**Background**
Physiotherapy practices lack hands for long, routine back massages. A distributor of clinic equipment wants a massage robot on a wheeled cart, which one therapist rolls from room to room and supervises beside the couch. The distributor leases it under its own name, and its technicians service it on site with hand tools.

**Goals**
- Keep the pad square to the skin on the back and both flanks, and reach the back at up to 800 mm from where the arm stands.
- Carry 5 kg at full reach; press with up to 80 N, measured at the tool.
- Offer radio-frequency treatment by hand too, with places for at least four applicators.
- Let the therapist turn the touch screen at least 30° to either side.

**Constraints**
- 200 a year, at a works cost of €16,000 at most.
- Parked: at most 700 mm wide, 1,200 mm long and 1,700 mm high. Mass at most 120 kg.
- 230 V, 800 W at most, through an IEC 60320 C14 inlet.
- IEC 60601-1. The cart must not tip on a 10° slope when parked, or on 5° at work with 5 kg at full reach. Parked, it should bear a sideways push of 150 N at any height up to 1.5 m.
- Therapist and client can each stop it. No single fault may defeat a stop, and the client can be freed by hand without mains.
- Massage oil and daily wiping with disinfectant.
- Tool interface to ISO 9409-1-50-4-M6; monitor mount to VESA 75.
- The maker assembles, wires and tests electromedical equipment. It buys from the trade's usual suppliers of plastics, castings, forgings, sheet metal, extrusions, stampings, machined parts, rubber, electronics and coatings.

---

**What the doorway decides**

The brief pulls two ways. The cart must pass a doorway, yet hold an arm that reaches 800 mm and more with 5 kg. So I start at the floor.

I take twin-wheel casters of 100 mm, with their stems 490 mm apart across the cart and 678 mm along it. With a pedal turned outward each caster sweeps 102 mm from its stem, so the width is 490 + 2 × 102 = 694 mm. Trailing inward, the wheels touch the floor only 207 mm from the middle.

The parts come to 115 kg and the leads to about 2 kg, so the cart weighs 117 × 9.81 = 1,148 N. To bear 150 N at 1.5 m it needs 225 N m against tipping. A track of 420 mm would leave 172 mm to the wheels, so 197 N m, or 132 N; by weight alone it would then take 133 kg, over the limit.

The folded arm's two big joints lie on the side away from the rack. With ballast in the middle of the cabinet the mass would lie some 14 mm off: 1,148 × 0.193 = 222 N m, or 148 N. So 18 kg of steel plates hang under the floor plate, 90 mm toward the rack, and bring the mass within 1 mm of the middle: 1,148 × 0.206 = 236 N m, or 157 N at 1.5 m. Those 7 N to spare are gone if the mass lies 11 mm off. The screen swung out to one side takes 6 mm of that, which leaves 153 N. Under the plates' screws 43 mm stay free, where the crest of a 10° ramp asks 33.

The cabinet is only 210 mm wide. The longest applicator then ends 254 mm from the middle, inside the casters' sweep. On a cabinet as wide as the track it would end at 394 mm and meet the door frame first.

**An arm that folds**

A lifting column with horizontal links would carry the weight in its guides. To lay the pad on a flank it still needs three wrist axes, so I would save no drive and add a column. I choose six rotary joints, with an upper arm of 400 mm and a forearm of 410 mm. From the last bend to the pad's tip is another 231 mm, so the stretched reach is 1,041 mm.

Parked straight up, the two links alone would end at 959 + 810 = 1,769 mm. So the arm parks folded, with the forearm lying back over the cabinet. The foot stands on a 12 mm deck 73 mm below the top, because the 1.5 mm top sheet cannot carry it.

**Torque, joint by joint**

At full reach the payload asks 5 × 9.81 × 1.04 = 51 N m of the shoulder. I estimate the links at 65 N m more, so 116 N m in all. A 1.3 N m motor through a 120:1 strain-wave reducer at 77 % gives 120 N m. At 180°/s that would take 1.3 × 377 = 490 W from a 400 W motor, so at full torque the joint is held to about 145°/s. The brake holds 1.5 × 120 = 180 N m. The elbow needs about 60 N m. The base carries no weight on a level floor, and 64 N of drag at full reach asks 67 N m.

One joint size throughout would save drawings. But the large reducer, motor and brake weigh 1.24 kg more than the small ones. Three sets at the wrist, 0.81 m out, would add 30 N m and overload the shoulder. So the wrists get a smaller joint, rated 16 N m. Wrist 1 needs about 15 N m with its own weight, wrist 2 about 13 and wrist 3 less.

Both sizes share one layout: reducer, motor, brake and encoder in line round a hollow tube, with a crossed-roller bearing at the output to take the tilting load. A bought arm would take more than half the cost aim, by my reckoning, so I buy the reducers, motors, brakes and encoders and build the arm round them.

The housings are sand-cast A356, aged to T6 and machined. The shapes run at 200, 400 and 600 a year, too few to repay die-casting tools. Sand asks for walls of 4 and 3.5 mm and one core. The caps run at 600 a year in each size and repay a mould; they get 2.4 mm walls and 1.5° of draft. Sleeves, shields and flanges are turned from 6061.

The upper arm is a 76 mm tube. At its ends the wall is 3.5 mm, and 116 N m over 13,800 mm³ is 8 MPa; with a third of the wall lost to screw holes it stays under 15 MPa. Three times that at the holes' edges is 45 MPa, where 6061-T6 endures about 95. Spigots, radial screws and a dowel at each joint fix the links' angles.

**Frame and legs**

Laser-cut plates, 30 mm box uprights and two 50 mm square bars are welded into one frame. No tool is needed, which suits 200 a year. Front and top are one rolled sheet.

The legs are cast aluminium, with a 32 mm spigot in each end of a bar. If two diagonal casters carry everything, each bears about 600 N, at up to 184 + 38 = 222 mm from the spigot's axis: 133 N m. The leg's 38 × 30 mm section sees about 27 MPa in bending beyond the knee, and some 19 MPa of shear in torsion before it. At the bar's mouth the spigot is bent by 600 × 0.184 = 110 N m, or 34 MPa. A screw from above draws the spigot tight against its bore, and a 10 mm cross pin takes the torque, with 4.2 kN on each shear face, or 53 MPa. The pin's hole leaves the spigot some 1,510 mm³, so up to 73 MPa in bending, where sand-cast A356-T6 yields at about 165. Door sills add knocks, so fatigue at that hole has to be worked out before release. Pin holes are reamed through bar and leg together after levelling, so a twist from welding does not reach the wheels.

**Tool, leads and oil**

The six-axis force sensor sits between the ISO flange and the head. The lead to the tool is gripped ahead of it, so a snag is not read as massage force. The head has a spigot, a dowel and one cone-point screw. A drag of 64 N on the pad asks 64 × 0.112 = 7.2 N m; I expect the head to lift at about 15 N m, to be tested.

Power, CAN and brake lines run through the hollow joints. The camera's lead and the lead for an active head run outside in a 26 mm hose, where they can be changed. That costs joint travel: the last loop is 355 mm long and the limits ask 345.

A gasket round the foot, a grommet round the screen's post and foam behind the top close the top against oil. The rack has five open seats and a clip for the hand electrode. The screen swivels 45° each way on a friction brake.

**Stopping, and letting the client go**

The therapist's button and the client's hand switch feed a two-channel safety relay. Each channel drops its own motor contactor and its own brake relay, and their contacts are read back before a reset. Braking energy goes into a 4.7 ohm resistor, which takes 56² / 4.7 = 667 W in short bursts. A small battery and a guarded button open the brakes of base and wrists without mains. Shoulder and elbow stay braked, because the arm would otherwise fall on the client. One failed brake would still drop it, so the controller tries every brake against its motor before each treatment, and starts none if a brake slips. A brake that fails later is not covered: for that the drives of shoulder and elbow must short their motors when the power drops, so that the arm sinks slowly. The short has to close without power, carry the motor's current at full speed and fit into the 12 mm over the drive board. Which circuit does so, and how fast the arm then sinks, has to be worked out.

**Assembly and service**

The frame is welded and coated, then gets legs, casters and ballast. The equipment plate is wired on the bench and enters through the side. Joint modules are run in on the bench, screwed into their housings and added from the foot outward; the harness is plugged at each drive board. Caps, tool and covers follow. For service, a cap gives access to its board and a side panel lifts off for the electrics. The wave generator and the encoder's hub are held on the shaft by set screws, so a joint can be taken apart.

**Against the brief**

The model that follows has neither the means to short the motors nor a shield behind its vents, and that holds up its release.

- Size: met. 694 mm wide of 700, about 1,030 long of 1,200 and 1,500 high of 1,700.
- Mass: about 117 kg by estimate, 3 under the limit, to be weighed before the ballast is cut.
- Reach: met. With the pad straight down it is 810 + 99 = 909 mm at best. Pad on both flanks: to be tested on a couch. On the flank that faces away from the cart, with the pad tilted back by 45°, only about 720 mm remain. The brief asks 800 mm of the back, not of the flanks; where 720 falls short, the therapist can roll the cart to the couch's other side.
- 5 kg: to be tested, warm. I estimate 116 of 120 N m at the shoulder, and 1 N m more with the wrist bent so that the pad lies furthest out. Wrist 1 takes about 15 of 16. These are thin margins.
- 80 N: to be tested. At the wrist it asks 80 × 0.099 = 8 N m of 16. A drag of 64 N in the arm's plane can add 64 × 0.231 = 15 N m, so such strokes pass the rating and draw on the joint's peak of 37 N m. To and fro that is 23 and −7 N m by turns, which heats the motor like a steady √((23² + 7²) / 2) = 17 N m. So the controller keeps the pad off the skin for a fifth of the time: 17 × √0.8 = 15 N m, with the full 80 N kept. The sensor reads to 400 N.
- Radio-frequency treatment: to be tested. Applicators: met, five seats for the four asked, besides the hand electrode's clip. Screen: met, 45° each way for 30°.
- 800 W: to be tested. The 48 V supply at 480 W, generator at 200 W and the rest come to about 775 W before losses, so arm and generator may not both run flat out. With supplies at 90 % that makes 575 / 0.9 + 200 = 839 W, so the controller holds the arm to 400 W while the generator runs: 495 / 0.9 + 200 = 750 W.
- IEC 60601-1 as a whole: to be tested.
- Slopes: to be tested. I estimate tipping at 21° parked and 10° with 5 kg stretched sideways over the rack.
- 150 N push: not shown yet. The sum above gives 157 N at 1.5 m and 153 N with the screen swung out. That is a thin margin on an estimated mass, so the cart has to be weighed, its middle of mass found and the ballast set to suit. The arm needs a no-pushing sign, which isn't in the model yet, until the cart has stood 150 N at 1.5 m, pushed from either side.
- Stops and freeing the client: missed for a brake of shoulder or elbow that fails after its trial, until the drives short their motors. The rest is provided as asked, to be tested with faults put in, a dead shoulder brake among them.
- Oil and wiping: not met yet. The side panels' vents and the rear panel's fan slots are open, so a shield for the electrics behind them has to be designed, then tested. The caps' PC-ABS, which some disinfectants crack, must prove itself against those in use or give way to another plastic.
- Interfaces: met; the tool flange has four M6 threads on a 50 mm circle, the monitor mount four screws 75 mm apart, and the inlet is a bought C14.
- Service with hand tools: met for covers, boards and joint modules.
- €16,000: not costed; the parts list has to be priced before release. Own joints in two sizes, sand castings, and a frame without tooling serve it.

The controller also keeps the arm off the cabinet, screen and racked applicators, since the joint limits alone do not. All that I ask of the controller is software, which the model doesn't hold; it must be written and proved before the first treatment.

design.py (build123d, millimetres) builds the pieces and their assembly, and ends with product, the parts list, where each made piece names the folder of its shop programs. Part 1 of 5:

FILE: design.py
"""Mobile massage robot: a six-axis collaborative arm, a touch screen and a rack of applicators on a cabinet with four casters."""
import itertools
import math
from collections import defaultdict, namedtuple
from types import SimpleNamespace

from build123d import *


# ---------------------------------------------------------------- cabinet
CAB_W, CAB_D, CAB_BOTTOM, CAB_TOP, CORNER = 210, 490, 100, 882, 65
SKIN = 1.5  # band, rear panel and side panels
FRONT, REAR = -CAB_D / 2, CAB_D / 2
LAP = 20  # of the band under the floor plate
RIM_T, RIM_X = 4, 99  # side rims: thickness, inner face
RIM_WINDOW = (436, 195, 785)  # width, lower and upper edge
PANEL_X, PANEL_INSET, PANEL_SEAM, PANEL_GAP = RIM_X + RIM_T, 2.5, 764, 1
PANEL_SCREWS = [(y, z) for y in (-231, 231) for z in (260, 500, 740)] + [(-217, 139), (30, 116), (228, 170)]
HEADER_SCREWS = [(-207, 846), (231, 866), (-231, 778), (231, 778)]
VENT_HEIGHTS, VENT_MIDDLE = (290, 688), -12
VENT_COLUMNS, VENT_ROWS, VENT_PITCH, VENT_RISE = 19, 9, 20, 7.5
VENT_SIZES = (3, 4, 5, 6)  # the holes grow from the ends of a band to its middle
FLOOR_T, FLOOR_L, FLOOR_Z = 10, CAB_D - 2 * CORNER, CAB_BOTTOM + SKIN
DECK_T, DECK_TOP, DECK_SPAN = 12, 809, (-225, 235)
UPRIGHT, UPRIGHT_WALL, UPRIGHT_X, UPRIGHT_Y, UPRIGHT_R = 30, 4, 75, (-165, 130), 6
UPRIGHT_L = DECK_TOP - DECK_T - FLOOR_Z - FLOOR_T
STRIP_H, STRIP_Z, STRIP_SCREW_X = 24, (186, 520, 864), 70  # rear strips
BALLAST, BALLAST_LAYERS, BALLAST_AT, BALLAST_BOLT = (180, 250, 25), 2, (90, -17), (60, 90)  # under the floor plate, toward the rack: it balances the folded arm; the screws' x, and their distance from the plates' middle along y
PLATE_T, PLATE_Z, PLATE_SCREW_Z = 5, (200, 780), (215, 490, 765)  # equipment plate
PLATE_X = -UPRIGHT_X - UPRIGHT / 2
FAN, FAN_T, FAN_SCREWS, FAN_Z = 120, 25, 105, (330, 690)
INLET_AT, INLET_CUT, INLET_SCREWS, REAR_EARTH = (0, 228), (28, 32), 36, (45, 245)  # IEC 60320 C14
BUTTON_HOLE, SOCKET_HOLE, GLAND_HOLE = 22.3, 16.2, 32.3
BUTTONS = {"Reset button": (-56, 758), "Force knob": (0, 758), "Stop button": (56, 758), "Mains lamp": (-60, 258), "Main switch": (-60, 210)}
FRONT_SOCKET, FUSES = (0, 664), [(40, 258), (40, 213)]
TOP_SOCKETS = [(70, -34), (70, 28), (-58, -135)]
GLAND_AT = (32, -42)
DECK_WAY_D, DECK_WINDOW, DECK_KEY_D = 50, (-70, 88, -85, 60), 32  # cable hole under the foot; ways for a socket wrench to the nuts of the top
KEY_NOTCH, SOCKET_FLAT = (3.2, 12.95), 7.1  # IEC 60947-5-1 for the 22 mm parts, and the flat of the 16 mm ones
KEYINGS = {"Return": 40, "Plate": 60, "Applicator": 80, "Coated applicator": 120, "Screen": 170, "Client stop": 205}  # angle between the two keys: a plug enters only its own kind of socket
REAR_LIP = 10  # of the rear panel over the top
REAR_GAP, POST_HOLE = 2, 58  # for the rear seal and the post's grommet
RELEASE_AT, CLIENT_SOCKET, CLIENT_STOP_AT, CLIENT_STOP = (70, 773), (-80, 580), (-80, 765), (32, 80)  # on the rear panel
RETURN_PLATE, RETURN_TAB, PLATE_SOCKET = (120, 200, 3), (30, 24, 9), (80, 560)  # the return plate, its lead's tab, and its socket on the rear panel
HOLDER_Z, HOLDER_H, HOLDER_WALL, HOLDER_SCREWS = 400, 90, 3, [(x, z) for x in (-72, 72) for z in (15, 75)]  # the plate's pocket
PANEL_EARTH, HEADER_EARTH, STUD = (175, 520), (175, 775), (4, 10)  # flush clinch studs
CLINCH = {3: (4.2, 6.3, 1.5), 6: (8.7, 11, 4)}  # clinch nuts: shank, body, height
BAR_Z, BAR_W, BAR_OUT, BAR_H, BAR_T, BAR_FOOT = (337, 433), 196, 38, 16, 10, 18
BAR_SCREW_X = (BAR_W - BAR_FOOT) / 2

# ---------------------------------------------------------------- legs and casters
LEG_Y, LEG_Z, LEG_REACH, TRACK = (-125, 185), 146, 184, 490
LEG_W, LEG_H, LEG_KNEE, LEG_END_D, LEG_POST_D = 38, 30, 30, 41, 34
FLARE_D, FLARE_L, FLARE_X = 68, 24, CAB_W / 2 + 2
LEG_COLLAR, LEG_SPIGOT, LEG_SPIGOT_L, LEG_PIN_X, LEG_PIN, LEG_SCREW_X = 42, 32, 48, 16, 10, 37
LEG_PLAY = 0.06  # off the radius: the socket shrinks in welding
AXLE_BAR = 50
WHEEL_D, WHEEL_W, WHEEL_GAP, CASTER_H, TRAIL, COLUMN_D = 100, 15, 40, 120, 38, 38
CASTER_TURNS = (22, 190, 228, 200)

# ---------------------------------------------------------------- rails, rack and applicators
RAIL_Y, RAIL_Z, RAIL_H, RAIL_T, RAIL_X, RAIL_POSTS = (-180, 200), 818, 38, 12, 136, (-150, 160)
SPACER_D, HAND_EDGE = 22, 1.5
RACK_Y, RACK_W, RACK_T, RACK_TOP, RACK_SCREWS = (-80, 335), 62, 26, 839, (-3, 70, 132)
SEAT_X, SEAT_D, SEAT_MOUTH = 38, 22, 12
PEG_AT, PEG, PEG_IN = (8, 31), (6, 50), 10  # the peg on the rack
SEATS = {"empty": (-40, 35, 105), "probe": (168,), "handpiece": (245, 303)}
LEAD_D, RELIEF_D, RELIEF_L = 6, 7.4, 10  # the applicators' leads and their bend reliefs
GRIP_D, GRIP_UP, GRIP_DOWN, SNOUT_L, ELECTRODE_D = 27, 72, 36, 58, 46
TERMINAL_STUD, TERMINAL_BARREL = (4, 6), (6.8, 9)  # joins a lead to its electrode

# ---------------------------------------------------------------- screen
SCREEN, SCREEN_AT, SCREEN_TILT, PICTURE = (388, 22, 256), (0, -492, 993), 12, (350, 204)
SCREEN_BACK, VESA, VESA_DROP = 12, 75, 30  # VESA MIS-D 75
POST_Y, POST_D, POST_TOP, POST_PIN, POST_PIN_L, POST_BOLTS = -135, 52, 948, 20, 25, 17
BOOM_W, BOOM_H, BOOM_NOSE, BOOM_TAIL, BOOM_EDGE = 32, 48, 18, 26, 6
SWIVEL, SWIVEL_PIN, SWIVEL_PIN_OUT, SWIVEL_GROOVE, SWIVEL_STOP_R, BUSH = 45, (8, 24), 6, 5, 20, (23, 10)  # range, stop pin and bushes
TILT, TILT_PIN, TILT_STOP_R = (-25, 15), (5, 45), 13  # range and stop pin
BRACKET_T, EAR_H, EAR_OUT, FRICTION_D, FRICTION_T, DISC_SPRING_H = 4, 40, 30, 20, 1.6, 1.12
SWIVEL_NECK, SWIVEL_FLATS, SWIVEL_WELL, SWIVEL_WASHER_D, KEY_WASHER_T = 12, 10, (26, 17), 29, 2  # the swivel's friction brake
SWIVEL_SPRINGS, SWIVEL_SPRING_D, SWIVEL_SPRING_T, SWIVEL_SPRING_H = 5, 25, 0.9, 1.16  # DIN 2093 B 25 in series: 8 free, 5.8 fitted, 4.5 flat

# ---------------------------------------------------------------- arm
BASE_Y, SHOULDER_Z, UPPER_ARM, FOREARM = 155, 959, 400, 410
POSE = (187, 138, -57, -99, -90, 160)  # turn of each joint from its neck's direction
ELBOW_FOLD, ELBOW_RANGE = 180 + POSE[2], 165
SEAM_SLANT, BOARD_T, STANDOFF_L, POST_ANGLES = 10, 1.6, 10, (60, 180, 300)
FOAM_T, GASKET_T = 3, 2.05  # free and fitted: squeezed 25 to 40 % over the stack's tolerance
MOTOR_LEAD_ANGLE, MOTOR_LEAD_WAY, TUBE_SOCKET_ANGLE = 150, 45, 240
TIE_ANGLES, EAR_ANGLES = (45, 135, 225, 325), (30, 210)  # one tie screw is out of step, so that sleeve and shield fit one way only; the encoder's ears
TARGET_T, TARGET_W, TARGET_GAP, ENCODER_WALL = 1, 4, 0.5, 1  # the encoder's printed targets, their air gap, and its stator's cup
# Each target's height over the brake is gauged at assembly, and a shim sets its air gap to 0.5: one on the rotor shaft's end, one under the cable tube. The sizes before it add up to 0.6 either way
SHIM_T, SHIM_RANGE = 1, (0.2, 1.8)
BRAKE_PILOT, ENCODER_PILOT = 1.5, 1  # centre the brake in the bearing shield, and the encoder's stator in the brake: 0.06 off the axis at most
HUB_WALL, TUBE_HUB_WALL, TUBE_STOP, SET_SCREW = 3.5, 5, 1.5, (3, 4)
CLOCK_PIN, CLOCK_OUT, CLOCK_Z, NOTCH_L = (3, 8), 1.7, 2.5, 4.5  # the dowel in each spigot, and the notch that takes it
PLAY, STEM_PLAY = 0.015, 0.05  # off the radius of a turned spigot, and of a milled one
STEM_L, STEM_ROOT, STEM_SPIGOT, UPPER_TUBE_D, TUBE_WALL = 127, 47, 20, 76, 4
ELBOW_DROP, ELBOW_OUT, FORE_TUBE_D, FORE_FLARE = 64, 98, 60, 32
TUBE_RING_W, TUBE_RING_T, TUBE_RING_GRIP = 5, 1.5, 0.5  # the rings that are stretched over the tubes' ends and notches
FOOT_D, FOOT_T, FOOT_PCD, FOOT_BORE, FOOT_PIN = 149, 12, 132, 84, 6
TRIM_D, TRIM_H, TRIM_SCREWS, TRIM_ANGLE, TOP_HOLE = 176, 10, 82, 60, 152
FOOT_GASKET_T, FOOT_GASKET_FITTED = 2, 1.7
HOSE_D, CLAMP_W, EYE_D, EYE_WALL = 26, 12, 27.5, 4.25
UPPER_CLAMPS, UPPER_CLAMP_TURN = (165,), -150
FORE_CLAMPS, FORE_CLAMP_TURN = (165, 312), 27
SLEEVE_D, HEAD_PLUG_L = 8, 14  # the wrist lead, and each half of its coupling under the hose
GUIDE_X, GUIDE_W, GUIDE_T, GUIDE_SCREWS, GUIDE_SLANT, GUIDE_GRIP = 29, 14, 3.5, 24, 35, 0.3  # clamps that lead on the neck of wrist 2


def joint_size(**sizes):
    """One size of joint. z runs from the housing's output face toward the cap, x toward the neck. All inside is"""
    j = SimpleNamespace(**sizes)
    j.bore_r, j.race_r, j.race_w = j.bearing[0] / 2, j.bearing[1] / 2, j.bearing[2]
    j.cup_r = 1.27 * j.size  # a reducer's size is its flexspline's pitch diameter in tenths of an inch
    j.wave_r, j.gear_bore_r = j.cup_r - 0.9, round(j.cup_r + 1)
    j.end_r, j.lip_r = j.bore_r - 0.5, j.race_r - 2
    j.hub_r, j.tube_r = j.end_r + HUB_WALL, j.tube_d / 2
    j.front = j.cam_z - 5.5  # of the rotor shaft
    j.seal_z = j.gear_l - 2.5
    j.front_bearing = j.seal_z + j.shaft_seal[2] + 1
    j.stator_z = j.gear_l + j.race_w + 4
    j.rotor_z = j.stator_z + (j.stator_l - j.rotor_l) / 2
    j.shield_z = j.stator_z + j.stator_l + 3
    j.brake_z = j.shield_z + j.race_w + 3
    j.brake_top = j.brake_z + j.brake_l
    j.rear = j.brake_top + 3.3
    j.tube_bearing_z = j.rear + SHIM_T + 0.6
    j.target_z = j.tube_bearing_z + j.tube_bearing[2] + TARGET_GAP
    j.board_z = j.brake_z + j.post_l + 3
    j.tube_z = (TUBE_STOP + SHIM_T - j.gap - j.spigot_l, j.board_z - 2.4)
    j.boss_z = j.board_z + BOARD_T + STANDOFF_L
    j.seam_bore = round(0.977 * j.collar_r, 1)  # the seam ring is stretched on
    j.radial_z = j.gap + j.spigot_l / 2
    return j


LARGE = joint_size(
    name="Large", r=58, wall=4, neck_z=57, neck_r=56, neck_l=72, gap=7, seam_z=105, cap_z=131, cap_edge=9, window=31,
    gear_r=42.5, gear_l=39, flange_r=55, flange_z=(4.5, 12), ring_l=14, bolt_r=51, bolts=12, bolt=(4, 16), out_r=33, out_bolt_r=25, out_bolt=(5, 16), pilot_r=16, web=7,
    collar_r=54, spigot_r=49.5, spigot_l=13, pocket_r=40.5, radial=(4, 16), radials=8,
    bearing=(25, 37, 7), bearing_name="6805", seat_d=25.006, preload=150, stator_r=35, stator_l=24, rotor_r=21, rotor_l=20, tie_r=38.5, tie=(3, 55),
    cam_z=23, shaft_seal=(24, 32, 4), tube_seal=(17, 23, 3), tube_bearing=(17, 23, 4), tube_bearing_name="6703", gear_pin=(3, 12),
    shaft_bore=19, tube_d=17, tube_stock=17.2, tube_bore=14, brake_l=14, post_l=25, post_r=28.5, lead_hole=7, board_r=44, board_hole=8, board_flat=38, brake_socket=(28, -17), encoder_socket=(36, 312),
    size=25, build="high-torque hat type", ratio=120, motor_nm=1.3, rated=120, peak=180, watts=400, brake_nm=1.5, wire=2.4, plug_l=8, tube_mouth=19, neck_mouth=29, bus_pins=(-8, -3, 7.5), motor_pitch=3.5, pin_height=2.6,
    grams=dict(gear=(620, 430, 150), stator=330, rotor=110, brake=(270, 35), encoder=(12, 1.5, 3), tube_bearing=(2.8, 1.2)))
SMALL = joint_size(
    name="Small", r=37, wall=3.5, neck_z=45, neck_r=35.5, neck_l=46, gap=8, seam_z=77, cap_z=107, cap_edge=7, window=23,
    gear_r=30, gear_l=27, flange_r=34.8, flange_z=(3, 8), ring_l=12, bolt_r=32.6, bolts=8, bolt=(2.5, 10), out_r=23, out_bolt_r=17.5, out_bolt=(3, 12), pilot_r=11, web=5,
    collar_r=34, spigot_r=31, spigot_l=10, pocket_r=24.5, radial=(3, 10), radials=6,
    bearing=(17, 26, 5), bearing_name="6803", seat_d=17.005, preload=60, stator_r=24, stator_l=17, rotor_r=13.5, rotor_l=14, tie_r=26.8, tie=(2.5, 45),
    cam_z=15, shaft_seal=(16, 22, 3), tube_seal=(12, 16, 3), tube_bearing=(12, 18, 4), tube_bearing_name="6701", gear_pin=(2, 8),
    shaft_bore=13, tube_d=12, tube_stock=12.5, tube_bore=10, brake_l=13, post_l=24, post_r=20, lead_hole=5, board_r=31, board_hole=5.5, board_flat=27, brake_socket=(19, -16), encoder_socket=(26.5, 290),
    size=17, build="flat type", ratio=100, motor_nm=0.32, rated=16, peak=37, watts=100, brake_nm=0.4, wire=1.8, plug_l=3, tube_mouth=15, neck_mouth=23.5, bus_pins=(-6, -2, 4), motor_pitch=2, pin_height=1.1,
    grams=dict(gear=(230, 150, 50), stator=115, rotor=35, brake=(110, 15), encoder=(8, 1, 2), tube_bearing=(2.2, 0.9)))

# ---------------------------------------------------------------- tool, along -z of the last joint
FLANGE_Z, ISO_BOSS, ISO_PCD, ISO_RECESS, ISO_PIN = -32, (63, 6.5), 50, (31.5, 6.2), 6  # ISO 9409-1-50-4-M6
SENSOR_D, SENSOR_L = 76, 26.5
COUPLING_Z, COUPLING_D, COUPLING_L = FLANGE_Z - SENSOR_L, 70, 16
HEAD_Z, HEAD_D, HEAD_L, HEAD_SPIGOT, HEAD_BORE = COUPLING_Z - COUPLING_L, 66, 102, (24, 17), (14, 100)
PAD_R, PAD_L, PAD_T, PAD_TIP = 20, 28, 5, 10
TOOL_Z = HEAD_Z - HEAD_L - PAD_TIP
# A dowel takes the head's torque. A cone-point screw bears on the far flank of a dimple in its spigot: at 3 N m it draws the head on its shoulder with 1600 N.
# The shoulder then lifts at 15 N m; 64 N of drag on the pad ask 7.2
HEAD_PIN, HEAD_PIN_AT, HEAD_PIN_OUT = (4, 12), (19, 45), 5
LOCK_SCREW, LOCK_ANGLE, LOCK_OFFSET, LOCK_TIP = (6, 20), 135, 0.4, 1.5  # ISO 4027
HOOD_R, HOOD_L, HOOD_TIP, HOOD_TIP_R, CAMERA = 40, 30, 70, 14, (40, 16, 22)
HOOD_SCREWS = (115, 160, 205)
GLAND_AT_TOOL, GLAND_PLATE, GLAND_PLATE_T, GLAND_L = (-70, 54, -22), 26, 3, 20  # angle, radius and z of the wrist lead's gland
GLAND_FEET, GLAND_THREAD, GLAND_NUT_H, USB_PLUG = 42, (16, 1.5), 4, (12, 6.5, 24)
HEAD_SOCKET_AT, HEAD_SOCKET_THREAD, HEAD_SOCKET_L, LUG_T = (48, -120), (8, 0.75), 16, 3  # for an active head
USB_SHELL = (8.3, 2.5, 6.5)  # USB Type-C

# ---------------------------------------------------------------- equipment: y of the middle, z of the middle, width, height, depth
# The supplies stand 15 apart, with 40 free below and 55 above. The lower fan blows in and the upper one out: the battery sits beside the intake, the braking resistor beside the exhaust
DIN_Z, DIN_L, DIN_Y, DIN_SCREWS = (280, 445), 260, -18, (-110, 0, 110)  # TS 35 x 7.5 rail, IEC 60715
LOWER_RAIL, UPPER_RAIL = DIN_Z
DIN_UNITS = {"Supply 48 V": (-103, LOWER_RAIL, 86, 125, 128), "Supply 24 V": (-25, LOWER_RAIL, 40, 125, 113), "Supply 12 V": (30, LOWER_RAIL, 40, 125, 113), "Terminal block": (83, LOWER_RAIL, 50, 60, 48),
             "Contactor": (-122, UPPER_RAIL, 45, 70, 73), "Brake relay": (-30, UPPER_RAIL, 18, 90, 80), "Rail monitor": (20, UPPER_RAIL, 18, 90, 65), "Safety relay": (86, UPPER_RAIL, 45, 100, 114)}
DIN_PAIRS = {"Contactor": 48, "Brake relay": 24, "Rail monitor": 24}  # one for each channel of the stop circuit, this far apart
BOXES = {"Arm controller": (-105, 590, 70, 130, 130), "Computer": (-22, 590, 56, 130, 130), "Therapy generator": (-20, 725, 220, 90, 125), "Brake backup": (180, 440, 50, 100, 100), "Braking resistor": (180, 670, 40, 140, 20)}
BOX_FLANGE = 14
PLATE_TAB_Y, PLATE_TABS, PLATE_WINDOWS = 210, [(370, 508), (580, 760)], [(-135, 55, 315, 410), (-125, -10, 540, 640), (-110, 70, 695, 755)]
POWER_BOARD, POWER_BOARD_AT, POWER_BOARD_HOLES = (76, 110), (66, 595), (66, 100)
TERMINAL_Y, CHOPPER_TERMINAL, BRAKE_TERMINAL, TERMINAL_PITCH = 48.5, (31.5, -8), (-31.5, -8), 5.08  # the power board's screw terminals

# ---------------------------------------------------------------- holes and screws
PITCH = {2.5: 0.45, 3: 0.5, 4: 0.7, 5: 0.8, 6: 1, 8: 1.25, 12: 1.75}
TAP_DRILL = {2.5: 2.05, 3: 2.5, 4: 3.3, 5: 4.2, 6: 5, 8: 6.8, 12: 10.2}
CLEAR = {2.5: 2.9, 3: 3.4, 4: 4.5, 5: 5.5, 6: 6.6, 8: 9}
CAP_HEAD = {2.5: 4.5, 3: 5.5, 4: 7, 5: 8.5, 6: 10, 8: 13}
KEY = {2.5: 2, 3: 2.5, 4: 3, 5: 4, 6: 5, 8: 6}
SUNK = 0.3  # a countersunk head lies this far under a round face
DOWN, UP = (0, 0, -1), (0, 0, 1)
Bore = namedtuple("Bore", "at along d depth through tap thread sink counter ream", defaults=(True, 0, 0, 0, None, False))


def polar(r, angle, z=0):
    return (r * math.cos(math.radians(angle)), r * math.sin(math.radians(angle)), z)


def spread(count, first=None):
    """Angles evenly round a circle, the first half a step from x."""
    return [(180 / count if first is None else first) + k * 360 / count for k in range(count)]


def clearance(at, along, size, depth, **more):
    return Bore(at, along, CLEAR[size], depth, **more)


def tapped(at, along, size, depth, through=False):
    """A blind thread is drilled three pitches deeper."""
    return Bore(at, along, TAP_DRILL[size], depth if through else round(depth + 3 * PITCH[size], 1), through, size, depth)


def countersunk(at, along, size, depth):
    return Bore(at, along, CLEAR[size], depth, sink=round(2.24 * size + 2 * SUNK, 2))


def radially(r, z, angles):
    """Where holes enter a round face about z, and their way inward."""
    return [(polar(r, a, z), polar(-1, a)) for a in angles]


def moved(place, holes):
    return [h._replace(at=tuple((place * Pos(h.at)).position), along=tuple((place * Pos(h.along)).position - place.position)) for h in holes]


def mouth(hole, lift=0):
    """The place of a screw whose head lies on the hole's mouth."""
    return Plane(Vector(hole.at) - Vector(hole.along) * lift, z_dir=-Vector(hole.along)).location


def hole_solid(h):
    r, end = (h.tap or h.d) / 2, -h.depth
    if h.sink:
        wall = [(h.sink / 2, 0.5), (h.sink / 2, 0), (r, r - h.sink / 2)]
    elif h.counter:
        wall = [(h.counter[0] / 2, 0.5), (h.counter[0] / 2, -h.counter[1]), (r, -h.counter[1])]
    else:
        wall = [(r, 0.5)]
    if h.through:
        wall += [(r, end - 0.5), (0, end - 0.5)]
    else:
        wall += [(r, -h.thread), (h.d / 2, -h.thread)] if h.tap else []
        wall += [(h.d / 2, end), (0, end - h.d / 2 / math.tan(math.radians(70)))]
    face = Face(Wire.make_polygon([(x, 0, z) for x, z in [(0, 0.5), *wall]]))
    return Solid.revolve(face, 360, Axis.Z).moved(mouth(h))


def drill(holes):
    add([hole_solid(h) for h in holes], mode=Mode.SUBTRACT)


def threads_of(holes):
    return [{"male": False, "d": h.tap, "pitch": PITCH[h.tap], "from": list(h.at), "to": list(Vector(h.at) + Vector(h.along) * h.thread)} for h in holes if h.tap]


def chamfered(corners):
    """A closed outline; a corner with a third number is broken by that much."""
    points = []
    for before, corner, after in zip(corners[-1:] + corners[:-1], corners, corners[1:] + corners[:1]):
        here = Vector(corner[:2])
        points += [here + (Vector(other[:2]) - here).normalized() * corner[2] for other in (before, after)] if len(corner) > 2 else [here]
    return [(p.X, p.Y) for p in points]


def outline(corners, plane=Plane.XY):
    """A sketch through corners; a corner with a third number is rounded with that radius."""
    with BuildSketch(plane) as sketch:
        with BuildLine():
            Polyline(*[c[:2] for c in corners], close=True)
        make_face()
        for c in (c for c in corners if len(c) > 2):
            fillet(sketch.vertices().sort_by_distance((c[0], c[1], 0))[0], c[2])
    return sketch.sketch


def section(corners):
    """The half section (radius, z) of a round piece."""
    return outline(chamfered(corners), Plane.XZ)


def ring(inner, outer, z0, z1, edge=0.4):
    return [(r, z, edge) if edge else (r, z) for r, z in ((inner, z0), (outer, z0), (outer, z1), (inner, z1))]


def disc(d, plane=Plane.XY, at=((0, 0),)):
    with BuildSketch(plane) as sketch:
        with Locations(*at):
            Circle(d / 2)
    return sketch.sketch


def oblong(x0, x1, y0, y1, radius=0, plane=Plane.XY):
    return outline([(x, y, radius) if radius else (x, y) for x, y in ((x0, y0), (x1, y0), (x1, y1), (x0, y1))], plane)


# ================================================================ joints
def neck(j, length=None):
    """The frame of the joint whose output flange sits in this housing's neck."""
    return Pos((length or j.neck_l) + j.gap, 0, j.neck_z) * Rot(0, 90, 0)


def seam_plane(j):
    return Plane(Pos(0, 0, j.seam_z) * Rot(0, -SEAM_SLANT, 0))


def socket_holes(j):
    """Countersunk holes round a socket, in the frame of the output flange that it takes."""
    return [countersunk(at, way, j.radial[0], j.neck_r - j.spigot_r) for at, way in radially(j.neck_r, -j.radial_z, spread(j.radials))]


def spigot_threads(j):
    return [tapped(at, way, j.radial[0], j.spigot_r - j.pocket_r, True) for at, way in radially(j.spigot_r, -j.radial_z, spread(j.radials))]


def clock_hole(r, z, wall, angle=0):
    """For the dowel in a spigot of radius r."""
    return [Bore(at, way, CLOCK_PIN[0], wall, ream=True) for at, way in radially(r, z, [angle])]


def flange_clock(j):
    return clock_hole(j.spigot_r, -j.gap - CLOCK_Z, j.spigot_r - j.pocket_r)


def stem_clock(d, shoulder):
    return clock_hole(tube_bore(d), shoulder + CLOCK_Z, 7)


def notch_outline(r, reach, plane=Plane.XY):
    """The notch in a bore of radius r that takes a spigot's dowel; the cutter's middle goes this far into the wall."""
    width = CLOCK_PIN[0] + 0.04
    with BuildSketch(plane) as sketch:
        with Locations((r + (reach - width) / 2, 0)):
            SlotCenterToCenter(reach + width, width)
    return sketch.sketch


def socket_notch(j):
    return notch_outline(j.spigot_r, CLOCK_OUT - 0.5, Plane.XY.offset(-j.gap))


def tube_notch(d, z):
    return notch_outline(tube_bore(d), TUBE_WALL, Plane.XY.offset(z))


def tube_bore(d):
    return d / 2 - TUBE_WALL + 0.5


def tube_holes(d, z):
    return [countersunk(at, way, 4, TUBE_WALL) for at, way in radially(d / 2, z, spread(6))]


def stem_threads(d, z):
    return [tapped(at, way, 4, 7, True) for at, way in radially(tube_bore(d), z, spread(6))]


def stem_frame(j):
    """z along the neck, from the joint's axis."""
    return Pos(0, 0, j.neck_z) * Rot(0, 90, 0)


def gear_threads(j):
    return [tapped(polar(j.bolt_r, a, j.flange_z[1]), UP, j.bolt[0], round(j.bolt[1] - j.flange_z[1] + j.flange_z[0] + 2 * PITCH[j.bolt[0]], 1)) for a in spread(j.bolts)]


def gear_pin_hole(j):
    return [Bore(polar(j.bolt_r, 180, j.flange_z[1]), UP, j.gear_pin[0], j.gear_pin[1] / 2 + 1.5, False, ream=True)]


def neck_holes(j, stem):
    """Drilled round the neck, in the housing's frame."""
    return moved(stem_frame(j), stem_threads(UPPER_TUBE_D, STEM_L + STEM_SPIGOT / 2) + stem_clock(UPPER_TUBE_D, STEM_L)) if stem else moved(neck(j), socket_holes(j))


def housing_skin(j, stem, length):
    """The barrel, longer than it is cut, with its neck blended in. A stem is the long neck that narrows to the upper arm's tube."""
    with BuildPart() as skin:
        extrude(disc(2 * j.r, Plane.XY.offset(-20)), j.cap_z + 30)
        with BuildSketch(Plane.XY.offset(j.neck_z)):
            with BuildLine():
                if stem:
                    flank = Spline((0, STEM_ROOT + 2), (j.r, STEM_ROOT - 1), (j.r + 35, UPPER_TUBE_D / 2 + 2.5), (STEM_L, UPPER_TUBE_D / 2), tangents=((1, 0), (1, 0)))
                    Polyline(flank @ 1, (STEM_L, 0), (0, 0), flank @ 0)
                else:
                    Polyline((0, 0), (length, 0), (length, j.neck_r), (0, j.neck_r), close=True)
            make_face()
        add(Solid.revolve(skin.pending_faces.pop().rotate(Axis((0, 0, j.neck_z), (1, 0, 0)), 90), 360, Axis((0, 0, j.neck_z), (1, 0, 0))))
        crease = [e for e in skin.edges() if e.geom_type == GeomType.BSPLINE and all(abs(math.hypot((e @ t).X, (e @ t).Y) - j.r) < 0.01 for t in (0.2, 0.5, 0.8))]
        fillet(crease, 8 if stem else 2)
    return skin.part


def housing_room(j, stem, beyond=1):
    """What the sand core leaves free: the barrel behind the reducer's seat, and the way into the neck."""
    inner, ledge = j.r - j.wall, j.flange_z[1] + j.ring_l
    with BuildPart() as room:
        revolve(outline([(0, -beyond), (j.gear_r - 2, -beyond), (j.gear_r - 2, ledge - 1), (inner, ledge + 2, 3), (inner, j.seam_z + 12 + beyond), (0, j.seam_z + 12 + beyond)], Plane.XZ), Axis.Z)
        frame = Plane(stem_frame(j))
        if stem:
            bore = tube_bore(UPPER_TUBE_D) - 7
            rows = [(0, j.window, STEM_ROOT - 4), (j.r - 5, j.window, STEM_ROOT - 5), (j.r + 10, 38, 39.5), (j.r + 45, 34.5, 34.5), (STEM_L - 4, bore, bore), (STEM_L + STEM_SPIGOT + beyond, bore, bore)]
        else:
            mouth_r = j.spigot_r - 2
            rows = [(0, j.window, mouth_r), (j.neck_l - j.spigot_l - 2, j.window, mouth_r), (j.neck_l - j.spigot_l + 6, mouth_r, mouth_r), (j.neck_l + beyond, mouth_r, mouth_r)]
        add(Solid.make_loft([Wire(Edge.make_ellipse(a, b) if a != b else Edge.make_circle(a)).moved(frame.offset(x).location) for x, a, b in rows], ruled=True))
    return room.part


def housing(j, stem):
    with BuildPart() as part:
        add(housing_skin(j, stem, j.neck_l))
        split(bisect_by=Plane.XY, keep=Keep.TOP)
        split(bisect_by=seam_plane(j), keep=Keep.BOTTOM)
        frame = Plane(stem_frame(j))
        if stem:
            spigot = tube_bore(UPPER_TUBE_D) - STEM_PLAY
            add(revolve(section([(0, STEM_L), (spigot, STEM_L), (spigot, STEM_L + STEM_SPIGOT, 0.5), (0, STEM_L + STEM_SPIGOT)]), Axis.Z, mode=Mode.PRIVATE).moved(frame.location))
        add(housing_room(j, stem), mode=Mode.SUBTRACT)
        seat = j.flange_z[1]
        revolve(section([(0, -1), (j.flange_r + 0.2, -1), (j.flange_r + 0.2, seat), (j.gear_r + 0.4, seat), (j.gear_r, seat + 0.4), (j.gear_r, seat + j.ring_l + 4), (0, seat + j.ring_l + 4)]), Axis.Z, mode=Mode.SUBTRACT)
        if not stem:
            add(socket_cut(j).moved(neck(j)), mode=Mode.SUBTRACT)
        drill(gear_threads(j) + gear_pin_hole(j) + neck_holes(j, stem))
    return part.part


def socket_cut(j):
    with BuildPart() as cut:
        floor = -j.gap - j.spigot_l - 0.5
        revolve(section([(0, floor), (j.spigot_r, floor), (j.spigot_r, -j.gap - 0.5), (j.spigot_r + 0.5, -j.gap), (0, -j.gap)]), Axis.Z)
        extrude(socket_notch(j), -NOTCH_L)
    return cut.part


def make_shoulder_housing():
    return housing(LARGE, False)


def make_arm_housing():
    return housing(LARGE, True)


GUIDE_FRAME = stem_frame(SMALL) * Pos(0, 0, GUIDE_X) * Rot(0, 0, -90)  # z along the neck, x out of its side


def guide_threads():
    """In the two housings without a guide, set screws close them."""
    return moved(GUIDE_FRAME, [tapped(at, way, 3, 8, True) for at, way in radially(SMALL.neck_r, 0, (-GUIDE_SCREWS, GUIDE_SCREWS))])


def make_wrist_housing():
    body = housing(SMALL, False)
    with BuildPart() as part:
        add(body)
        drill(guide_threads())
    return part.part


def sleeve_profile(j):
    seal, seat = j.shaft_seal[1] / 2, j.front_bearing + j.race_w
    lip, floor = seal - 0.7, j.seal_z + j.shaft_seal[2]
    return [(seal, j.seal_z, 0.4), (j.gear_bore_r - PLAY, j.seal_z, 0.4), (j.gear_bore_r - PLAY, j.gear_l), (j.gear_r - 0.4, j.gear_l, 0.3), (j.gear_r - 0.4, j.shield_z, 0.3),
            (j.stator_r, j.shield_z, 0.3), (j.stator_r, j.stator_z), (j.stator_r - 2, j.stator_z), (j.stator_r - 2, seat), (j.race_r, seat, 0.4), (j.race_r, j.front_bearing), (lip, j.front_bearing), (lip, floor), (seal, floor)]


def sleeve_holes(j):
    return [clearance(polar(j.tie_r, a, j.shield_z), DOWN, j.tie[0], j.shield_z - j.gear_l) for a in TIE_ANGLES]


def motor_sleeve(j):
    with BuildPart() as part:
        revolve(section(sleeve_profile(j)), Axis.Z)
        drill(sleeve_holes(j))
    return part.part


def shield_profile(j):
    lip, floor = j.lip_r, j.shield_z + j.race_w + 0.8
    return [(j.race_r, j.shield_z - 2, 0.4), (j.stator_r - PLAY, j.shield_z - 2, 0.4), (j.stator_r - PLAY, j.shield_z), (j.gear_r - 0.4, j.shield_z, 0.3), (j.gear_r - 0.4, j.brake_z, 0.3), (lip, j.brake_z), (lip, floor), (j.race_r, floor)]


def shield_holes(j):
    thick = j.brake_z - j.shield_z
    return ([clearance(polar(j.tie_r, a, j.brake_z), DOWN, j.tie[0], thick) for a in TIE_ANGLES] + [tapped(polar(j.post_r, a, j.brake_z), DOWN, 3, thick + 2, True) for a in POST_ANGLES]
            + [Bore(polar(j.post_r, MOTOR_LEAD_ANGLE, j.brake_z), DOWN, j.lead_hole, thick + 2)])


def bearing_shield(j):
    with BuildPart() as part:
        revolve(section(shield_profile(j)), Axis.Z)
        drill(shield_holes(j))
    return part.part


def shaft_flats(j):
    """The flats that drive the wave generator, and the brake disc with the encoder's hub: from, to, height over the axis."""
    return [(j.front, j.seal_z - 1, j.end_r - 0.6), (j.brake_z + 1, j.rear, j.end_r - 0.6)]


def shaft_profile(j, stock=0):
    """The bearings' seats and the front end, on which the seal runs, are ground."""
    end, seat, body = j.end_r - PLAY, j.seat_d / 2 + stock, j.bore_r + 1.4
    shoulder = j.front_bearing + j.race_w
    return [(j.shaft_bore / 2, j.front), (end + stock, j.front, 0.3), (end + stock, j.front_bearing - 0.9), (seat, j.front_bearing), (seat, shoulder), (body, shoulder), (body, j.rotor_z - 2), (body + 1.5, j.rotor_z - 2), (body + 1.5, j.rotor_z),
            (body - PLAY, j.rotor_z), (body - PLAY, j.shield_z, 0.3), (seat, j.shield_z), (seat, j.brake_z - 2.5), (end, j.brake_z - 1.5), (end, j.rear, 0.3), (j.shaft_bore / 2, j.rear)]


def rotor_shaft(j):
    with BuildPart() as part:
        revolve(section(shaft_profile(j)), Axis.Z)
        for z0, z1, height in shaft_flats(j):
            extrude(oblong(height, j.r, -j.r, j.r, plane=Plane.XY.offset(z0)), z1 - z0, mode=Mode.SUBTRACT)
    return part.part


def flange_profile(j):
    """As turned; the cable tube stands on its shim, on the step in the bore."""
    seat, end = j.tube_r + PLAY, -j.gap - j.spigot_l
    return [(j.tube_bore / 2, end, 0.5), (j.spigot_r - PLAY, end, 0.5), (j.spigot_r - PLAY, -j.gap), (j.collar_r, -j.gap, 0.3), (j.collar_r, -1, 0.5),
            (j.pilot_r - PLAY, -1), (j.pilot_r - PLAY, 1.5, 0.4), (seat, 1.5, 0.6), (seat, end + TUBE_STOP), (j.tube_bore / 2, end + TUBE_STOP)]


def flange_holes(j):
    return [clearance(polar(j.out_bolt_r, a, -1 - j.web), UP, j.out_bolt[0], j.web) for a in spread(8)]


def tube_screw_holes(j):
    """The key's way through the spigot, and the thread of the set screw that holds the cable tube."""
    (outer, way), (hub, _) = (radially(r, -j.radial_z, [180])[0] for r in (j.spigot_r, j.tube_r + TUBE_HUB_WALL))
    return [Bore(outer, way, SET_SCREW[0] + 1, j.spigot_r - j.pocket_r), tapped(hub, way, SET_SCREW[0], TUBE_HUB_WALL, True)]


def output_flange(j):
    with BuildPart() as part:
        revolve(section(flange_profile(j)), Axis.Z)
        revolve(section(ring(j.tube_r + TUBE_HUB_WALL, j.pocket_r, -j.gap - j.spigot_l - 1, -1 - j.web, 0)), Axis.Z, mode=Mode.SUBTRACT)
        drill(flange_holes(j) + spigot_threads(j) + tube_screw_holes(j) + flange_clock(j))
    return part.part


def cable_tube_profile(j, stock=0):
    (front, rear), bore, r = j.tube_z, j.tube_bore / 2, j.tube_r - 0.008 + stock
    return [(bore, front, 0.3), (r, front, 0.3 + stock), (r, rear, 0.3 + stock), (bore, rear, 0.3)]


def cable_tube(j):
    """Turns with the output. Its rear end runs in a bearing in the encoder's hub, and it draws out to the rear."""
    return turned(cable_tube_profile(j))


def encoder_hub_profile(j):
    """On the rotor shaft's end and its shim: takes the cable tube's bearing, and carries the motor's target on a rim inside which the output's target runs."""
    seat, low, top = j.tube_bearing[1] / 2, j.brake_top - 1.3, j.target_z + TARGET_T
    lip, stop, rim, relief = min(j.end_r, seat) - 0.8, j.rear + SHIM_T, j.hub_r - 1.5, j.target_z - TARGET_GAP
    return [(j.end_r, low, 0.3), (j.hub_r, low, 0.3), (j.hub_r, j.target_z), (j.hub_r - 0.7, j.target_z), (j.hub_r - 0.7, top), (rim, top), (rim, relief), (seat, relief, 0.3),
            (seat, j.tube_bearing_z), (lip, j.tube_bearing_z), (lip, stop), (j.end_r, stop)]


def hub_thread(j, z):
    """For a set screw on a flat of the rotor shaft."""
    return [tapped((j.hub_r, 0, z), (-1, 0, 0), SET_SCREW[0], HUB_WALL + 0.6, True)]


def encoder_hub_thread(j):
    return hub_thread(j, j.brake_top + 1.7)


def encoder_hub(j):
    with BuildPart() as part:
        revolve(section(encoder_hub_profile(j)), Axis.Z)
        drill(encoder_hub_thread(j))
    return part.part


def seam_ring(j):
    with BuildPart() as part:
        with BuildSketch(Plane.XY.offset(-j.gap)):
            Circle(j.neck_r + 1)
            Circle(j.seam_bore, mode=Mode.SUBTRACT)
        extrude(amount=j.gap - 0.5)
    return part.part


def gasket(j):
    """Closed-cell EPDM foam, as cut; it lies flat about its own origin."""
    stretch = 1 / math.cos(math.radians(SEAM_SLANT))
    with BuildPart() as part:
        with BuildSketch():
            for r, mode in ((j.r - 0.4, Mode.ADD), (j.r - j.wall, Mode.SUBTRACT)):
                SlotOverall(2 * r * stretch, 2 * r, mode=mode)
        extrude(amount=FOAM_T)
    return part.part


CAP_WALL, CAP_DRAFT, CAP_BOSS, CAP_WELL = 2.4, 1.5, 5.4, 3.2


def cap_dome(j, inset):
    """The cap's outside, or with an inset its room, reaching below the slanted rim."""
    low = j.seam_z - 20
    radius = lambda z: j.r - inset - (z - j.seam_z) * math.tan(math.radians(CAP_DRAFT))
    with BuildPart() as dome:
        revolve(outline([(0, low), (radius(low), low), (radius(j.cap_z - inset), j.cap_z - inset, j.cap_edge - inset), (0, j.cap_z - inset)], Plane.XZ), Axis.Z)
    return dome.part


def cap_bosses(j):
    with BuildPart() as boss:
        roof = j.cap_z - CAP_WALL
        revolve(outline([(0, j.boss_z), (CAP_BOSS - 0.3, j.boss_z), (CAP_BOSS, roof, 1), (CAP_BOSS + 1.2, roof), (CAP_BOSS + 1.2, roof + 1), (0, roof + 1)], Plane.XZ), Axis.Z)
    return [boss.part.moved(Pos(polar(j.post_r, a))) for a in POST_ANGLES]


def cap_wells(j):
    with BuildPart() as well:
        revolve(section([(0, j.boss_z), (1.7, j.boss_z), (1.7, j.boss_z + CAP_WALL), (CAP_WELL, j.boss_z + CAP_WALL), (CAP_WELL + 0.15, j.cap_z), (0, j.cap_z)]), Axis.Z)
    return [well.part.moved(Pos(polar(j.post_r, a))) for a in POST_ANGLES]


def cap(j):
    outside, room, bosses, wells = cap_dome(j, 0), cap_dome(j, CAP_WALL), cap_bosses(j), cap_wells(j)
    with BuildPart() as part:
        add(outside)
        add(room, mode=Mode.SUBTRACT)
        split(bisect_by=seam_plane(j).offset(GASKET_T), keep=Keep.TOP)
        add(bosses)
        add(wells, mode=Mode.SUBTRACT)
    return part.part


def sockets(j):
    """The frames of a drive board's sockets: origin in the middle of the mouth on the board's face, x out of the mouth. The brake's and the encoder's stand upright.
    The motor's lies underneath, on the side where the housing's rim is lowest; all others are on top."""
    lead = Pos(polar(j.post_r, MOTOR_LEAD_ANGLE)) * Rot(0, 0, MOTOR_LEAD_WAY)
    return {"tube": Rot(0, 0, TUBE_SOCKET_ANGLE) * Pos(j.tube_mouth, 0) * Rot(0, 0, 180), "neck": Pos(j.neck_mouth, 0),
            "motor": lead * Pos(3 * j.wire + j.plug_l, 0) * Rot(0, 0, 180), "brake": Pos(j.brake_socket), "encoder": Pos(polar(*j.encoder_socket)) * Rot(0, 0, j.encoder_socket[1] - 90)}


def drive_board(j):
    """The bare board; the harness passes its flat on the way into the neck, and so do the leads of brake and encoder on their way up."""
    with BuildPart() as part:
        with BuildSketch():
            Circle(j.board_r)
            with Locations((j.board_flat, 0)):
                Rectangle(j.r, 2 * j.r, align=(Align.MIN, Align.CENTER), mode=Mode.SUBTRACT)
            Circle(j.board_hole, mode=Mode.SUBTRACT)
            with Locations(*[polar(j.post_r, a)[:2] for a in POST_ANGLES]):
                Circle(1.6, mode=Mode.SUBTRACT)
        extrude(amount=BOARD_T)
    return part.part


def make_large_motor_sleeve():
    return motor_sleeve(LARGE)


def make_small_motor_sleeve():
    return motor_sleeve(SMALL)


def make_large_bearing_shield():
    return bearing_shield(LARGE)


def make_small_bearing_shield():
    return bearing_shield(SMALL)


def make_large_rotor_shaft():
    return rotor_shaft(LARGE)


def make_small_rotor_shaft():
    return rotor_shaft(SMALL)


def make_large_output_flange():
    return output_flange(LARGE)


def make_small_output_flange():
    return output_flange(SMALL)


def make_large_cable_tube():
    return cable_tube(LARGE)


def make_small_cable_tube():
    return cable_tube(SMALL)


def make_large_encoder_hub():
    return encoder_hub(LARGE)


def make_small_encoder_hub():
    return encoder_hub(SMALL)


def make_large_seam_ring():
    return seam_ring(LARGE)


def make_small_seam_ring():
    return seam_ring(SMALL)


def make_large_cap_gasket():
    return gasket(LARGE)


def make_small_cap_gasket():
    return gasket(SMALL)


def make_large_cap():
    return cap(LARGE)


def make_small_cap():
    return cap(SMALL)


def make_large_drive_board():
    return drive_board(LARGE)


def make_small_drive_board():
    return drive_board(SMALL)


def spline_threads(j):
    return [tapped(polar(j.tie_r, a, j.gear_l), DOWN, j.tie[0], 10) for a in TIE_ANGLES]


def output_threads(j):
    return [tapped(polar(j.out_bolt_r, a, -1), UP, j.out_bolt[0], j.out_bolt[1] - j.web + 2) for a in spread(8)]


def make_circular_spline(j):
    """The fixed part of the reducer: circular spline and outer ring of the crossed-roller bearing."""
    body, (top, seat), step = j.gear_r - PLAY, j.flange_z, j.cam_z + 2
    with BuildPart() as part:
        revolve(section([(j.out_r + 0.05, 0), (body - 0.2, 0), (body - 0.2, top), (j.flange_r, top), (j.flange_r, seat, 0.4), (body, seat), (body, j.gear_l, 0.5), (j.gear_bore_r, j.gear_l, 0.4),
                         (j.gear_bore_r, j.gear_l - 3), (j.cup_r + 0.1, j.gear_l - 3), (j.cup_r + 0.1, step), (j.out_r + 0.05, step - 2)]), Axis.Z)
        drill([clearance(polar(j.bolt_r, a, top), UP, j.bolt[0], seat - top) for a in spread(j.bolts)] + spline_threads(j) + [Bore(polar(j.bolt_r, 180, top), UP, j.gear_pin[0] + 0.04, seat - top)])
    return part.part


def make_flexspline(j):
    """The reducer's output: inner ring of the crossed-roller bearing, with the flexspline's cup."""
    floor, bore, well = j.cam_z - 1, j.tube_r + 0.5, j.front - j.tube_seal[2] - 1.5
    with BuildPart() as part:
        revolve(section([(j.pilot_r, -1, 0.4), (j.out_r, -1), (j.out_r, floor - 1), (j.cup_r, floor - 1), (j.cup_r, j.gear_l - 3.5), (j.wave_r + 0.1, j.gear_l - 3.5), (j.wave_r + 0.1, floor),
                         (j.hub_r + 1, floor), (j.hub_r + 1, well), (bore, well), (bore, 2), (j.pilot_r, 2)]), Axis.Z)
        drill(output_threads(j))
    return part.part


def keyed(j, profile, z0, z1, holes=()):
    """A hub whose bore has the flat of the rotor shaft, between two heights."""
    with BuildPart() as part:
        revolve(section(profile), Axis.Z)
        extrude(oblong(shaft_flats(j)[0][2] + 0.03, j.end_r + 0.5, -4, 4, plane=Plane.XY.offset(z0)), z1 - z0)
        if holes:
            drill(holes)
    return part.part


def wave_thread(j):
    return hub_thread(j, (j.front + j.cam_z) / 2)


def make_wave_generator(j):
    """Its hub stops on the shaft's end, and takes the seal that runs on the cable tube."""
    seat, floor, top = j.tube_seal[1] / 2, j.front - 0.5, j.seal_z - 1
    nose = floor - j.tube_seal[2]
    return keyed(j, [(seat, nose, 0.3), (j.hub_r, nose, 0.4), (j.hub_r, j.cam_z), (j.wave_r, j.cam_z, 0.4), (j.wave_r, top, 0.4), (j.end_r, top, 0.4), (j.end_r, j.front), (j.tube_r + 0.8, j.front), (j.tube_r + 0.8, floor), (seat, floor)],
                 j.front, top, wave_thread(j))


def make_lip_seal(bore, outside, width):
    """As sold: the lip is 0.3 tight on its shaft, and the rim 0.2 in its seat. The open side is at z = 0."""
    lip, rim = bore / 2 - 0.15, outside / 2 + 0.1
    return turned([(lip, 0.5), (lip + 0.5, 0.3), (lip + 0.9, width - 1), (rim - 0.8, width - 1), (rim - 0.8, 0), (rim, 0), (rim, width, 0.3), (lip + 0.5, width), (lip, 0.9)])


def turned(profile):
    with BuildPart() as part:
        revolve(section(profile), Axis.Z)
    return part.part

def make_stator(j):
    return turned(ring(j.rotor_r + 0.5, j.stator_r - 0.02, j.stator_z, j.stator_z + j.stator_l))


def make_rotor(j):
    return turned(ring(j.bore_r + 1.4, j.rotor_r, j.rotor_z, j.rotor_z + j.rotor_l))


def ring_land(bore, outside):
    return (bore + 0.32 * (outside - bore)) / 2


def make_inner_ring(bore, outside, width):
    land, middle = ring_land(bore, outside), width / 2
    return turned([(bore / 2, 0, 0.3), (land, 0), (land, middle - 1), (land - 0.5, middle - 1), (land - 0.5, middle + 1), (land, middle + 1), (land, width), (bore / 2, width, 0.3)])


def make_outer_ring(bore, outside, width):
    """With its shields and balls."""
    land, middle, balls, r = ring_land(bore, outside) + 0.02, width / 2, 0.98, outside / 2
    face = r - min(2, 0.2 * (outside - bore))
    return turned([(land, 0.3), (face, 0.3), (face, 0), (r, 0, 0.3), (r, width, 0.3), (face, width), (face, width - 0.3), (land, width - 0.3),
                   (land, middle + balls), (land - 0.5, middle + balls), (land - 0.5, middle - balls), (land, middle - balls)])


def make_wave_spring(j):
    return turned(ring(j.race_r - 2.2, j.race_r - 0.3, j.shield_z + j.race_w, j.shield_z + j.race_w + 0.8, 0.1))


def make_lead_bush(j):
    """Lines the motor leads' hole in the bearing shield, 0.3 larger than the hole."""
    r, low = j.lead_hole / 2, j.shield_z - 2
    return turned([(r - 0.45, low), (r + 0.15, low), (r + 0.15, j.brake_z), (r + 0.7, j.brake_z), (r + 0.7, j.brake_z + 1), (r - 0.45, j.brake_z + 1)])


def encoder_threads(j):
    return [tapped(polar(j.post_r, a, j.brake_top), DOWN, 3, 5.5) for a in EAR_ANGLES]


def make_brake(j):
    """With a pilot for the bearing shield, and a recess for the encoder's stator."""
    top, r, bore, nose, recess = j.brake_top, j.stator_r - (0.6 if j is LARGE else 0.2), j.hub_r + 0.5, j.brake_z - BRAKE_PILOT, j.brake_top - ENCODER_PILOT - 0.3
    with BuildPart() as part:
        revolve(section([(j.end_r + 1, nose), (j.lip_r - PLAY, nose, 0.3), (j.lip_r - PLAY, j.brake_z), (r, j.brake_z), (r, top), (encoder_r(j), top), (encoder_r(j), recess), (bore, recess), (bore, top - 2),
                         (j.post_r - 5, top - 2), (j.post_r - 5, top - 5), (j.end_r + 3.5, top - 5), (j.end_r + 3.5, j.brake_z + 3), (j.end_r + 1, j.brake_z + 3)]), Axis.Z)
        extrude(disc(8.6, Plane.XY.offset(j.brake_z + 3), [polar(j.post_r, a)[:2] for a in POST_ANGLES]), j.brake_l, mode=Mode.SUBTRACT)
        extrude(disc(8.6, Plane.XY.offset(j.brake_z), [polar(j.post_r, MOTOR_LEAD_ANGLE)[:2]]), j.brake_l, mode=Mode.SUBTRACT)
        drill([clearance(polar(j.post_r, a, j.brake_z + 3), DOWN, 3, 3) for a in POST_ANGLES] + encoder_threads(j))
    return part.part


def make_brake_disc(j):
    low, top = j.brake_z + 4, j.brake_top - 2.2
    return keyed(j, [(j.end_r, low), (j.end_r + 3, low), (j.end_r + 3, top - 2.6), (j.post_r - 5.5, top - 2.6), (j.post_r - 5.5, top), (j.end_r, top)], low, top)


def make_motor_target(j):
    """A ring of printed copper lobes. Motor and output each have coils and a carrier frequency of their own, and no magnet."""
    bore = j.hub_r - 0.7 + 0.025
    return turned(ring(bore, bore + TARGET_W, j.target_z, j.target_z + TARGET_T, 0))


def make_output_target(j):
    """On a sleeve whose lip stops on the cable tube's end and rounds it off for the wires."""
    bore, rim, end = j.tube_r + 0.02, j.hub_r - 1.9, j.tube_z[1]
    return turned([(bore, j.target_z), (rim, j.target_z), (rim, j.target_z + TARGET_T), (bore + 0.8, j.target_z + TARGET_T), (bore + 0.8, end + 0.8, 0.3), (j.tube_bore / 2, end + 0.8, 0.4), (j.tube_bore / 2, end), (bore, end)])


def encoder_r(j):
    return j.hub_r + TARGET_W + ENCODER_WALL


def make_encoder_stator(j):
    """A cup with the coils of both tracks in its roof. Its ears lie on the brake, and its skirt enters the brake's recess."""
    r, skirt, roof = encoder_r(j) - PLAY, j.brake_top - ENCODER_PILOT, j.target_z + TARGET_T + TARGET_GAP
    with BuildPart() as part:
        for a in EAR_ANGLES:
            extrude(oblong(r - 1, j.post_r + 3.5, -3.5, 3.5, 1, Plane(Rot(0, 0, a) * Pos(0, 0, j.brake_top))), 2)
        revolve(section([(r - ENCODER_WALL, skirt), (r, skirt, 0.3), (r, roof + ENCODER_WALL, 0.4), (j.tube_r + 1.3, roof + ENCODER_WALL), (j.tube_r + 1.3, roof), (r - ENCODER_WALL, roof)]), Axis.Z)
        drill([clearance(polar(j.post_r, a, j.brake_top + 2), DOWN, 3, 2) for a in EAR_ANGLES])
    return part.part


def shim_sizes(j):
    """Bore and outside. The hub's shim is narrower than the shaft over its flat, so that the hub's set screw passes the thickest one."""
    over_flat = j.end_r + shaft_flats(j)[1][2]
    return {"hub shim": (j.shaft_bore, over_flat - 0.1), "tube shim": (j.tube_bore, j.tube_d - 0.1)}


def make_shim(j, name):
    bore, outside = shim_sizes(j)[name]
    return turned(ring(bore / 2, outside / 2, 0, SHIM_T, 0))


def make_standoff(length, male):
    """Hexagon standoff M3, male and female; it bears on z = 0."""
    with BuildPart() as part:
        with BuildSketch():
            RegularPolygon(2.5, 6, major_radius=False)
        extrude(amount=length)
        extrude(disc(3), -male)
        extrude(disc(3, Plane.XY.offset(length)), -8, mode=Mode.SUBTRACT)
    return part.part


def make_brake_standoff(j):
    return make_standoff(j.post_l, 8)


def standoff_threads(length, male):
    return [{"male": True, "d": 3, "pitch": 0.5, "from": [0, 0, 0], "to": [0, 0, -male]}, {"male": False, "d": 3, "pitch": 0.5, "from": [0, 0, length], "to": [0, 0, length - 8]}]


# ================================================================ links
FOOT_Z = DECK_TOP - (SHOULDER_Z - LARGE.neck_z)  # the foot's sole, in the frame of the first output flange


def foot_profile():
    j, floor = LARGE, -LARGE.gap - LARGE.spigot_l - 0.5
    return [(FOOT_BORE / 2, FOOT_Z, 0.5), (FOOT_D / 2, FOOT_Z, 0.5), (FOOT_D / 2, FOOT_Z + FOOT_T, 0.5), (j.neck_r + 2.5, FOOT_Z + FOOT_T), (j.neck_r, FOOT_Z + FOOT_T + 2.5), (j.neck_r, -j.gap, 0.3),
            (j.spigot_r, -j.gap, 0.5), (j.spigot_r, FOOT_Z + FOOT_T + 8), (FOOT_BORE / 2, FOOT_Z + FOOT_T + 3)]


def foot_holes():
    return [clearance(polar(FOOT_PCD / 2, a, FOOT_Z + FOOT_T), DOWN, 8, FOOT_T) for a in spread(4)] + [Bore(polar(FOOT_PCD / 2, 0, FOOT_Z + FOOT_T), DOWN, FOOT_PIN, FOOT_T, ream=True)]


def make_foot():
    with BuildPart() as part:
        revolve(section(foot_profile()), Axis.Z)
        extrude(socket_notch(LARGE), -NOTCH_L, mode=Mode.SUBTRACT)
        drill(foot_holes() + socket_holes(LARGE))
    return part.part


def clamp_threads(d, z, turn):
    """Two threads in a tube's wall for one hose clamp."""
    return [tapped(at, way, 4, TUBE_WALL, True) for step in (-1, 1) for at, way in radially(d / 2, z + step * (CLAMP_W / 2 + 5), [turn])]


def upper_tube_profile():
    r, seat, z0, z1 = UPPER_TUBE_D / 2, tube_bore(UPPER_TUBE_D), STEM_L, UPPER_ARM - STEM_L
    return [(seat, z0, 0.4), (r, z0, 0.5), (r, z1, 0.5), (seat, z1, 0.4), (seat, z1 - STEM_SPIGOT - 1), (r - TUBE_WALL, z1 - STEM_SPIGOT - 2), (r - TUBE_WALL, z0 + STEM_SPIGOT + 2), (seat, z0 + STEM_SPIGOT + 1)]


def upper_tube_holes():
    ends = [h for z in (STEM_L + STEM_SPIGOT / 2, UPPER_ARM - STEM_L - STEM_SPIGOT / 2) for h in tube_holes(UPPER_TUBE_D, z)]
    return ends + [h for z in UPPER_CLAMPS for h in clamp_threads(UPPER_TUBE_D, z, UPPER_CLAMP_TURN)]


def make_upper_arm_tube():
    with BuildPart() as part:
        revolve(section(upper_tube_profile()), Axis.Z)
        for z in (STEM_L, UPPER_ARM - STEM_L):
            extrude(tube_notch(UPPER_TUBE_D, z), NOTCH_L, both=True, mode=Mode.SUBTRACT)
        drill(upper_tube_holes())
    return part.part


FORE_FRAME = Pos(0, 0, -LARGE.gap - ELBOW_DROP) * Rot(0, 90, 0)  # z along the forearm, in the frame of the elbow's output flange
# Sections of the elbow's bend: middle (x, z), turn, radius
ELBOW_ROWS = [(0, -7, 0, LARGE.neck_r), (0.3, -19, 3, LARGE.neck_r), (4.5, -35, 17, 53), (16.5, -51.5, 38, 46), (37, -64, 61, 37.5), (62, -69.5, 80, 32), (83, -71, 88, 30.2), (ELBOW_OUT, -71, 90, 30)]
ELBOW_WALLS = (8.5, 9, 7, 5.5, 4.5, 4.5, 7.5, 10.5)  # in the sections, which cut the inside of the bend at a slant: square to the skin no cast wall is under 4


def elbow_loft(walls):
    wires = [Wire(Edge.make_circle(r - wall)).moved(Pos(x, 0, z) * Rot(0, -turn, 0) * Rot(0, 0, 180)) for (x, z, turn, r), wall in zip(ELBOW_ROWS, walls)]
    return Solid.make_loft(wires)


def elbow_holes():
    return socket_holes(LARGE) + moved(FORE_FRAME, stem_threads(FORE_TUBE_D, ELBOW_OUT + STEM_SPIGOT / 2) + stem_clock(FORE_TUBE_D, ELBOW_OUT))


def make_elbow():
    spigot, bore = tube_bore(FORE_TUBE_D) - STEM_PLAY, FORE_TUBE_D / 2 - ELBOW_WALLS[-1]
    stub = turned([(bore, ELBOW_OUT), (spigot, ELBOW_OUT), (spigot, ELBOW_OUT + STEM_SPIGOT, 0.5), (bore, ELBOW_OUT + STEM_SPIGOT)])
    socket = socket_cut(LARGE)
    with BuildPart() as part:
        add(elbow_loft([0] * len(ELBOW_ROWS)))
        add(elbow_loft(ELBOW_WALLS), mode=Mode.SUBTRACT)
        add(stub.moved(FORE_FRAME))
        add(socket, mode=Mode.SUBTRACT)
        drill(elbow_holes())
    return part.part


FORE_END = FOREARM - SMALL.neck_l
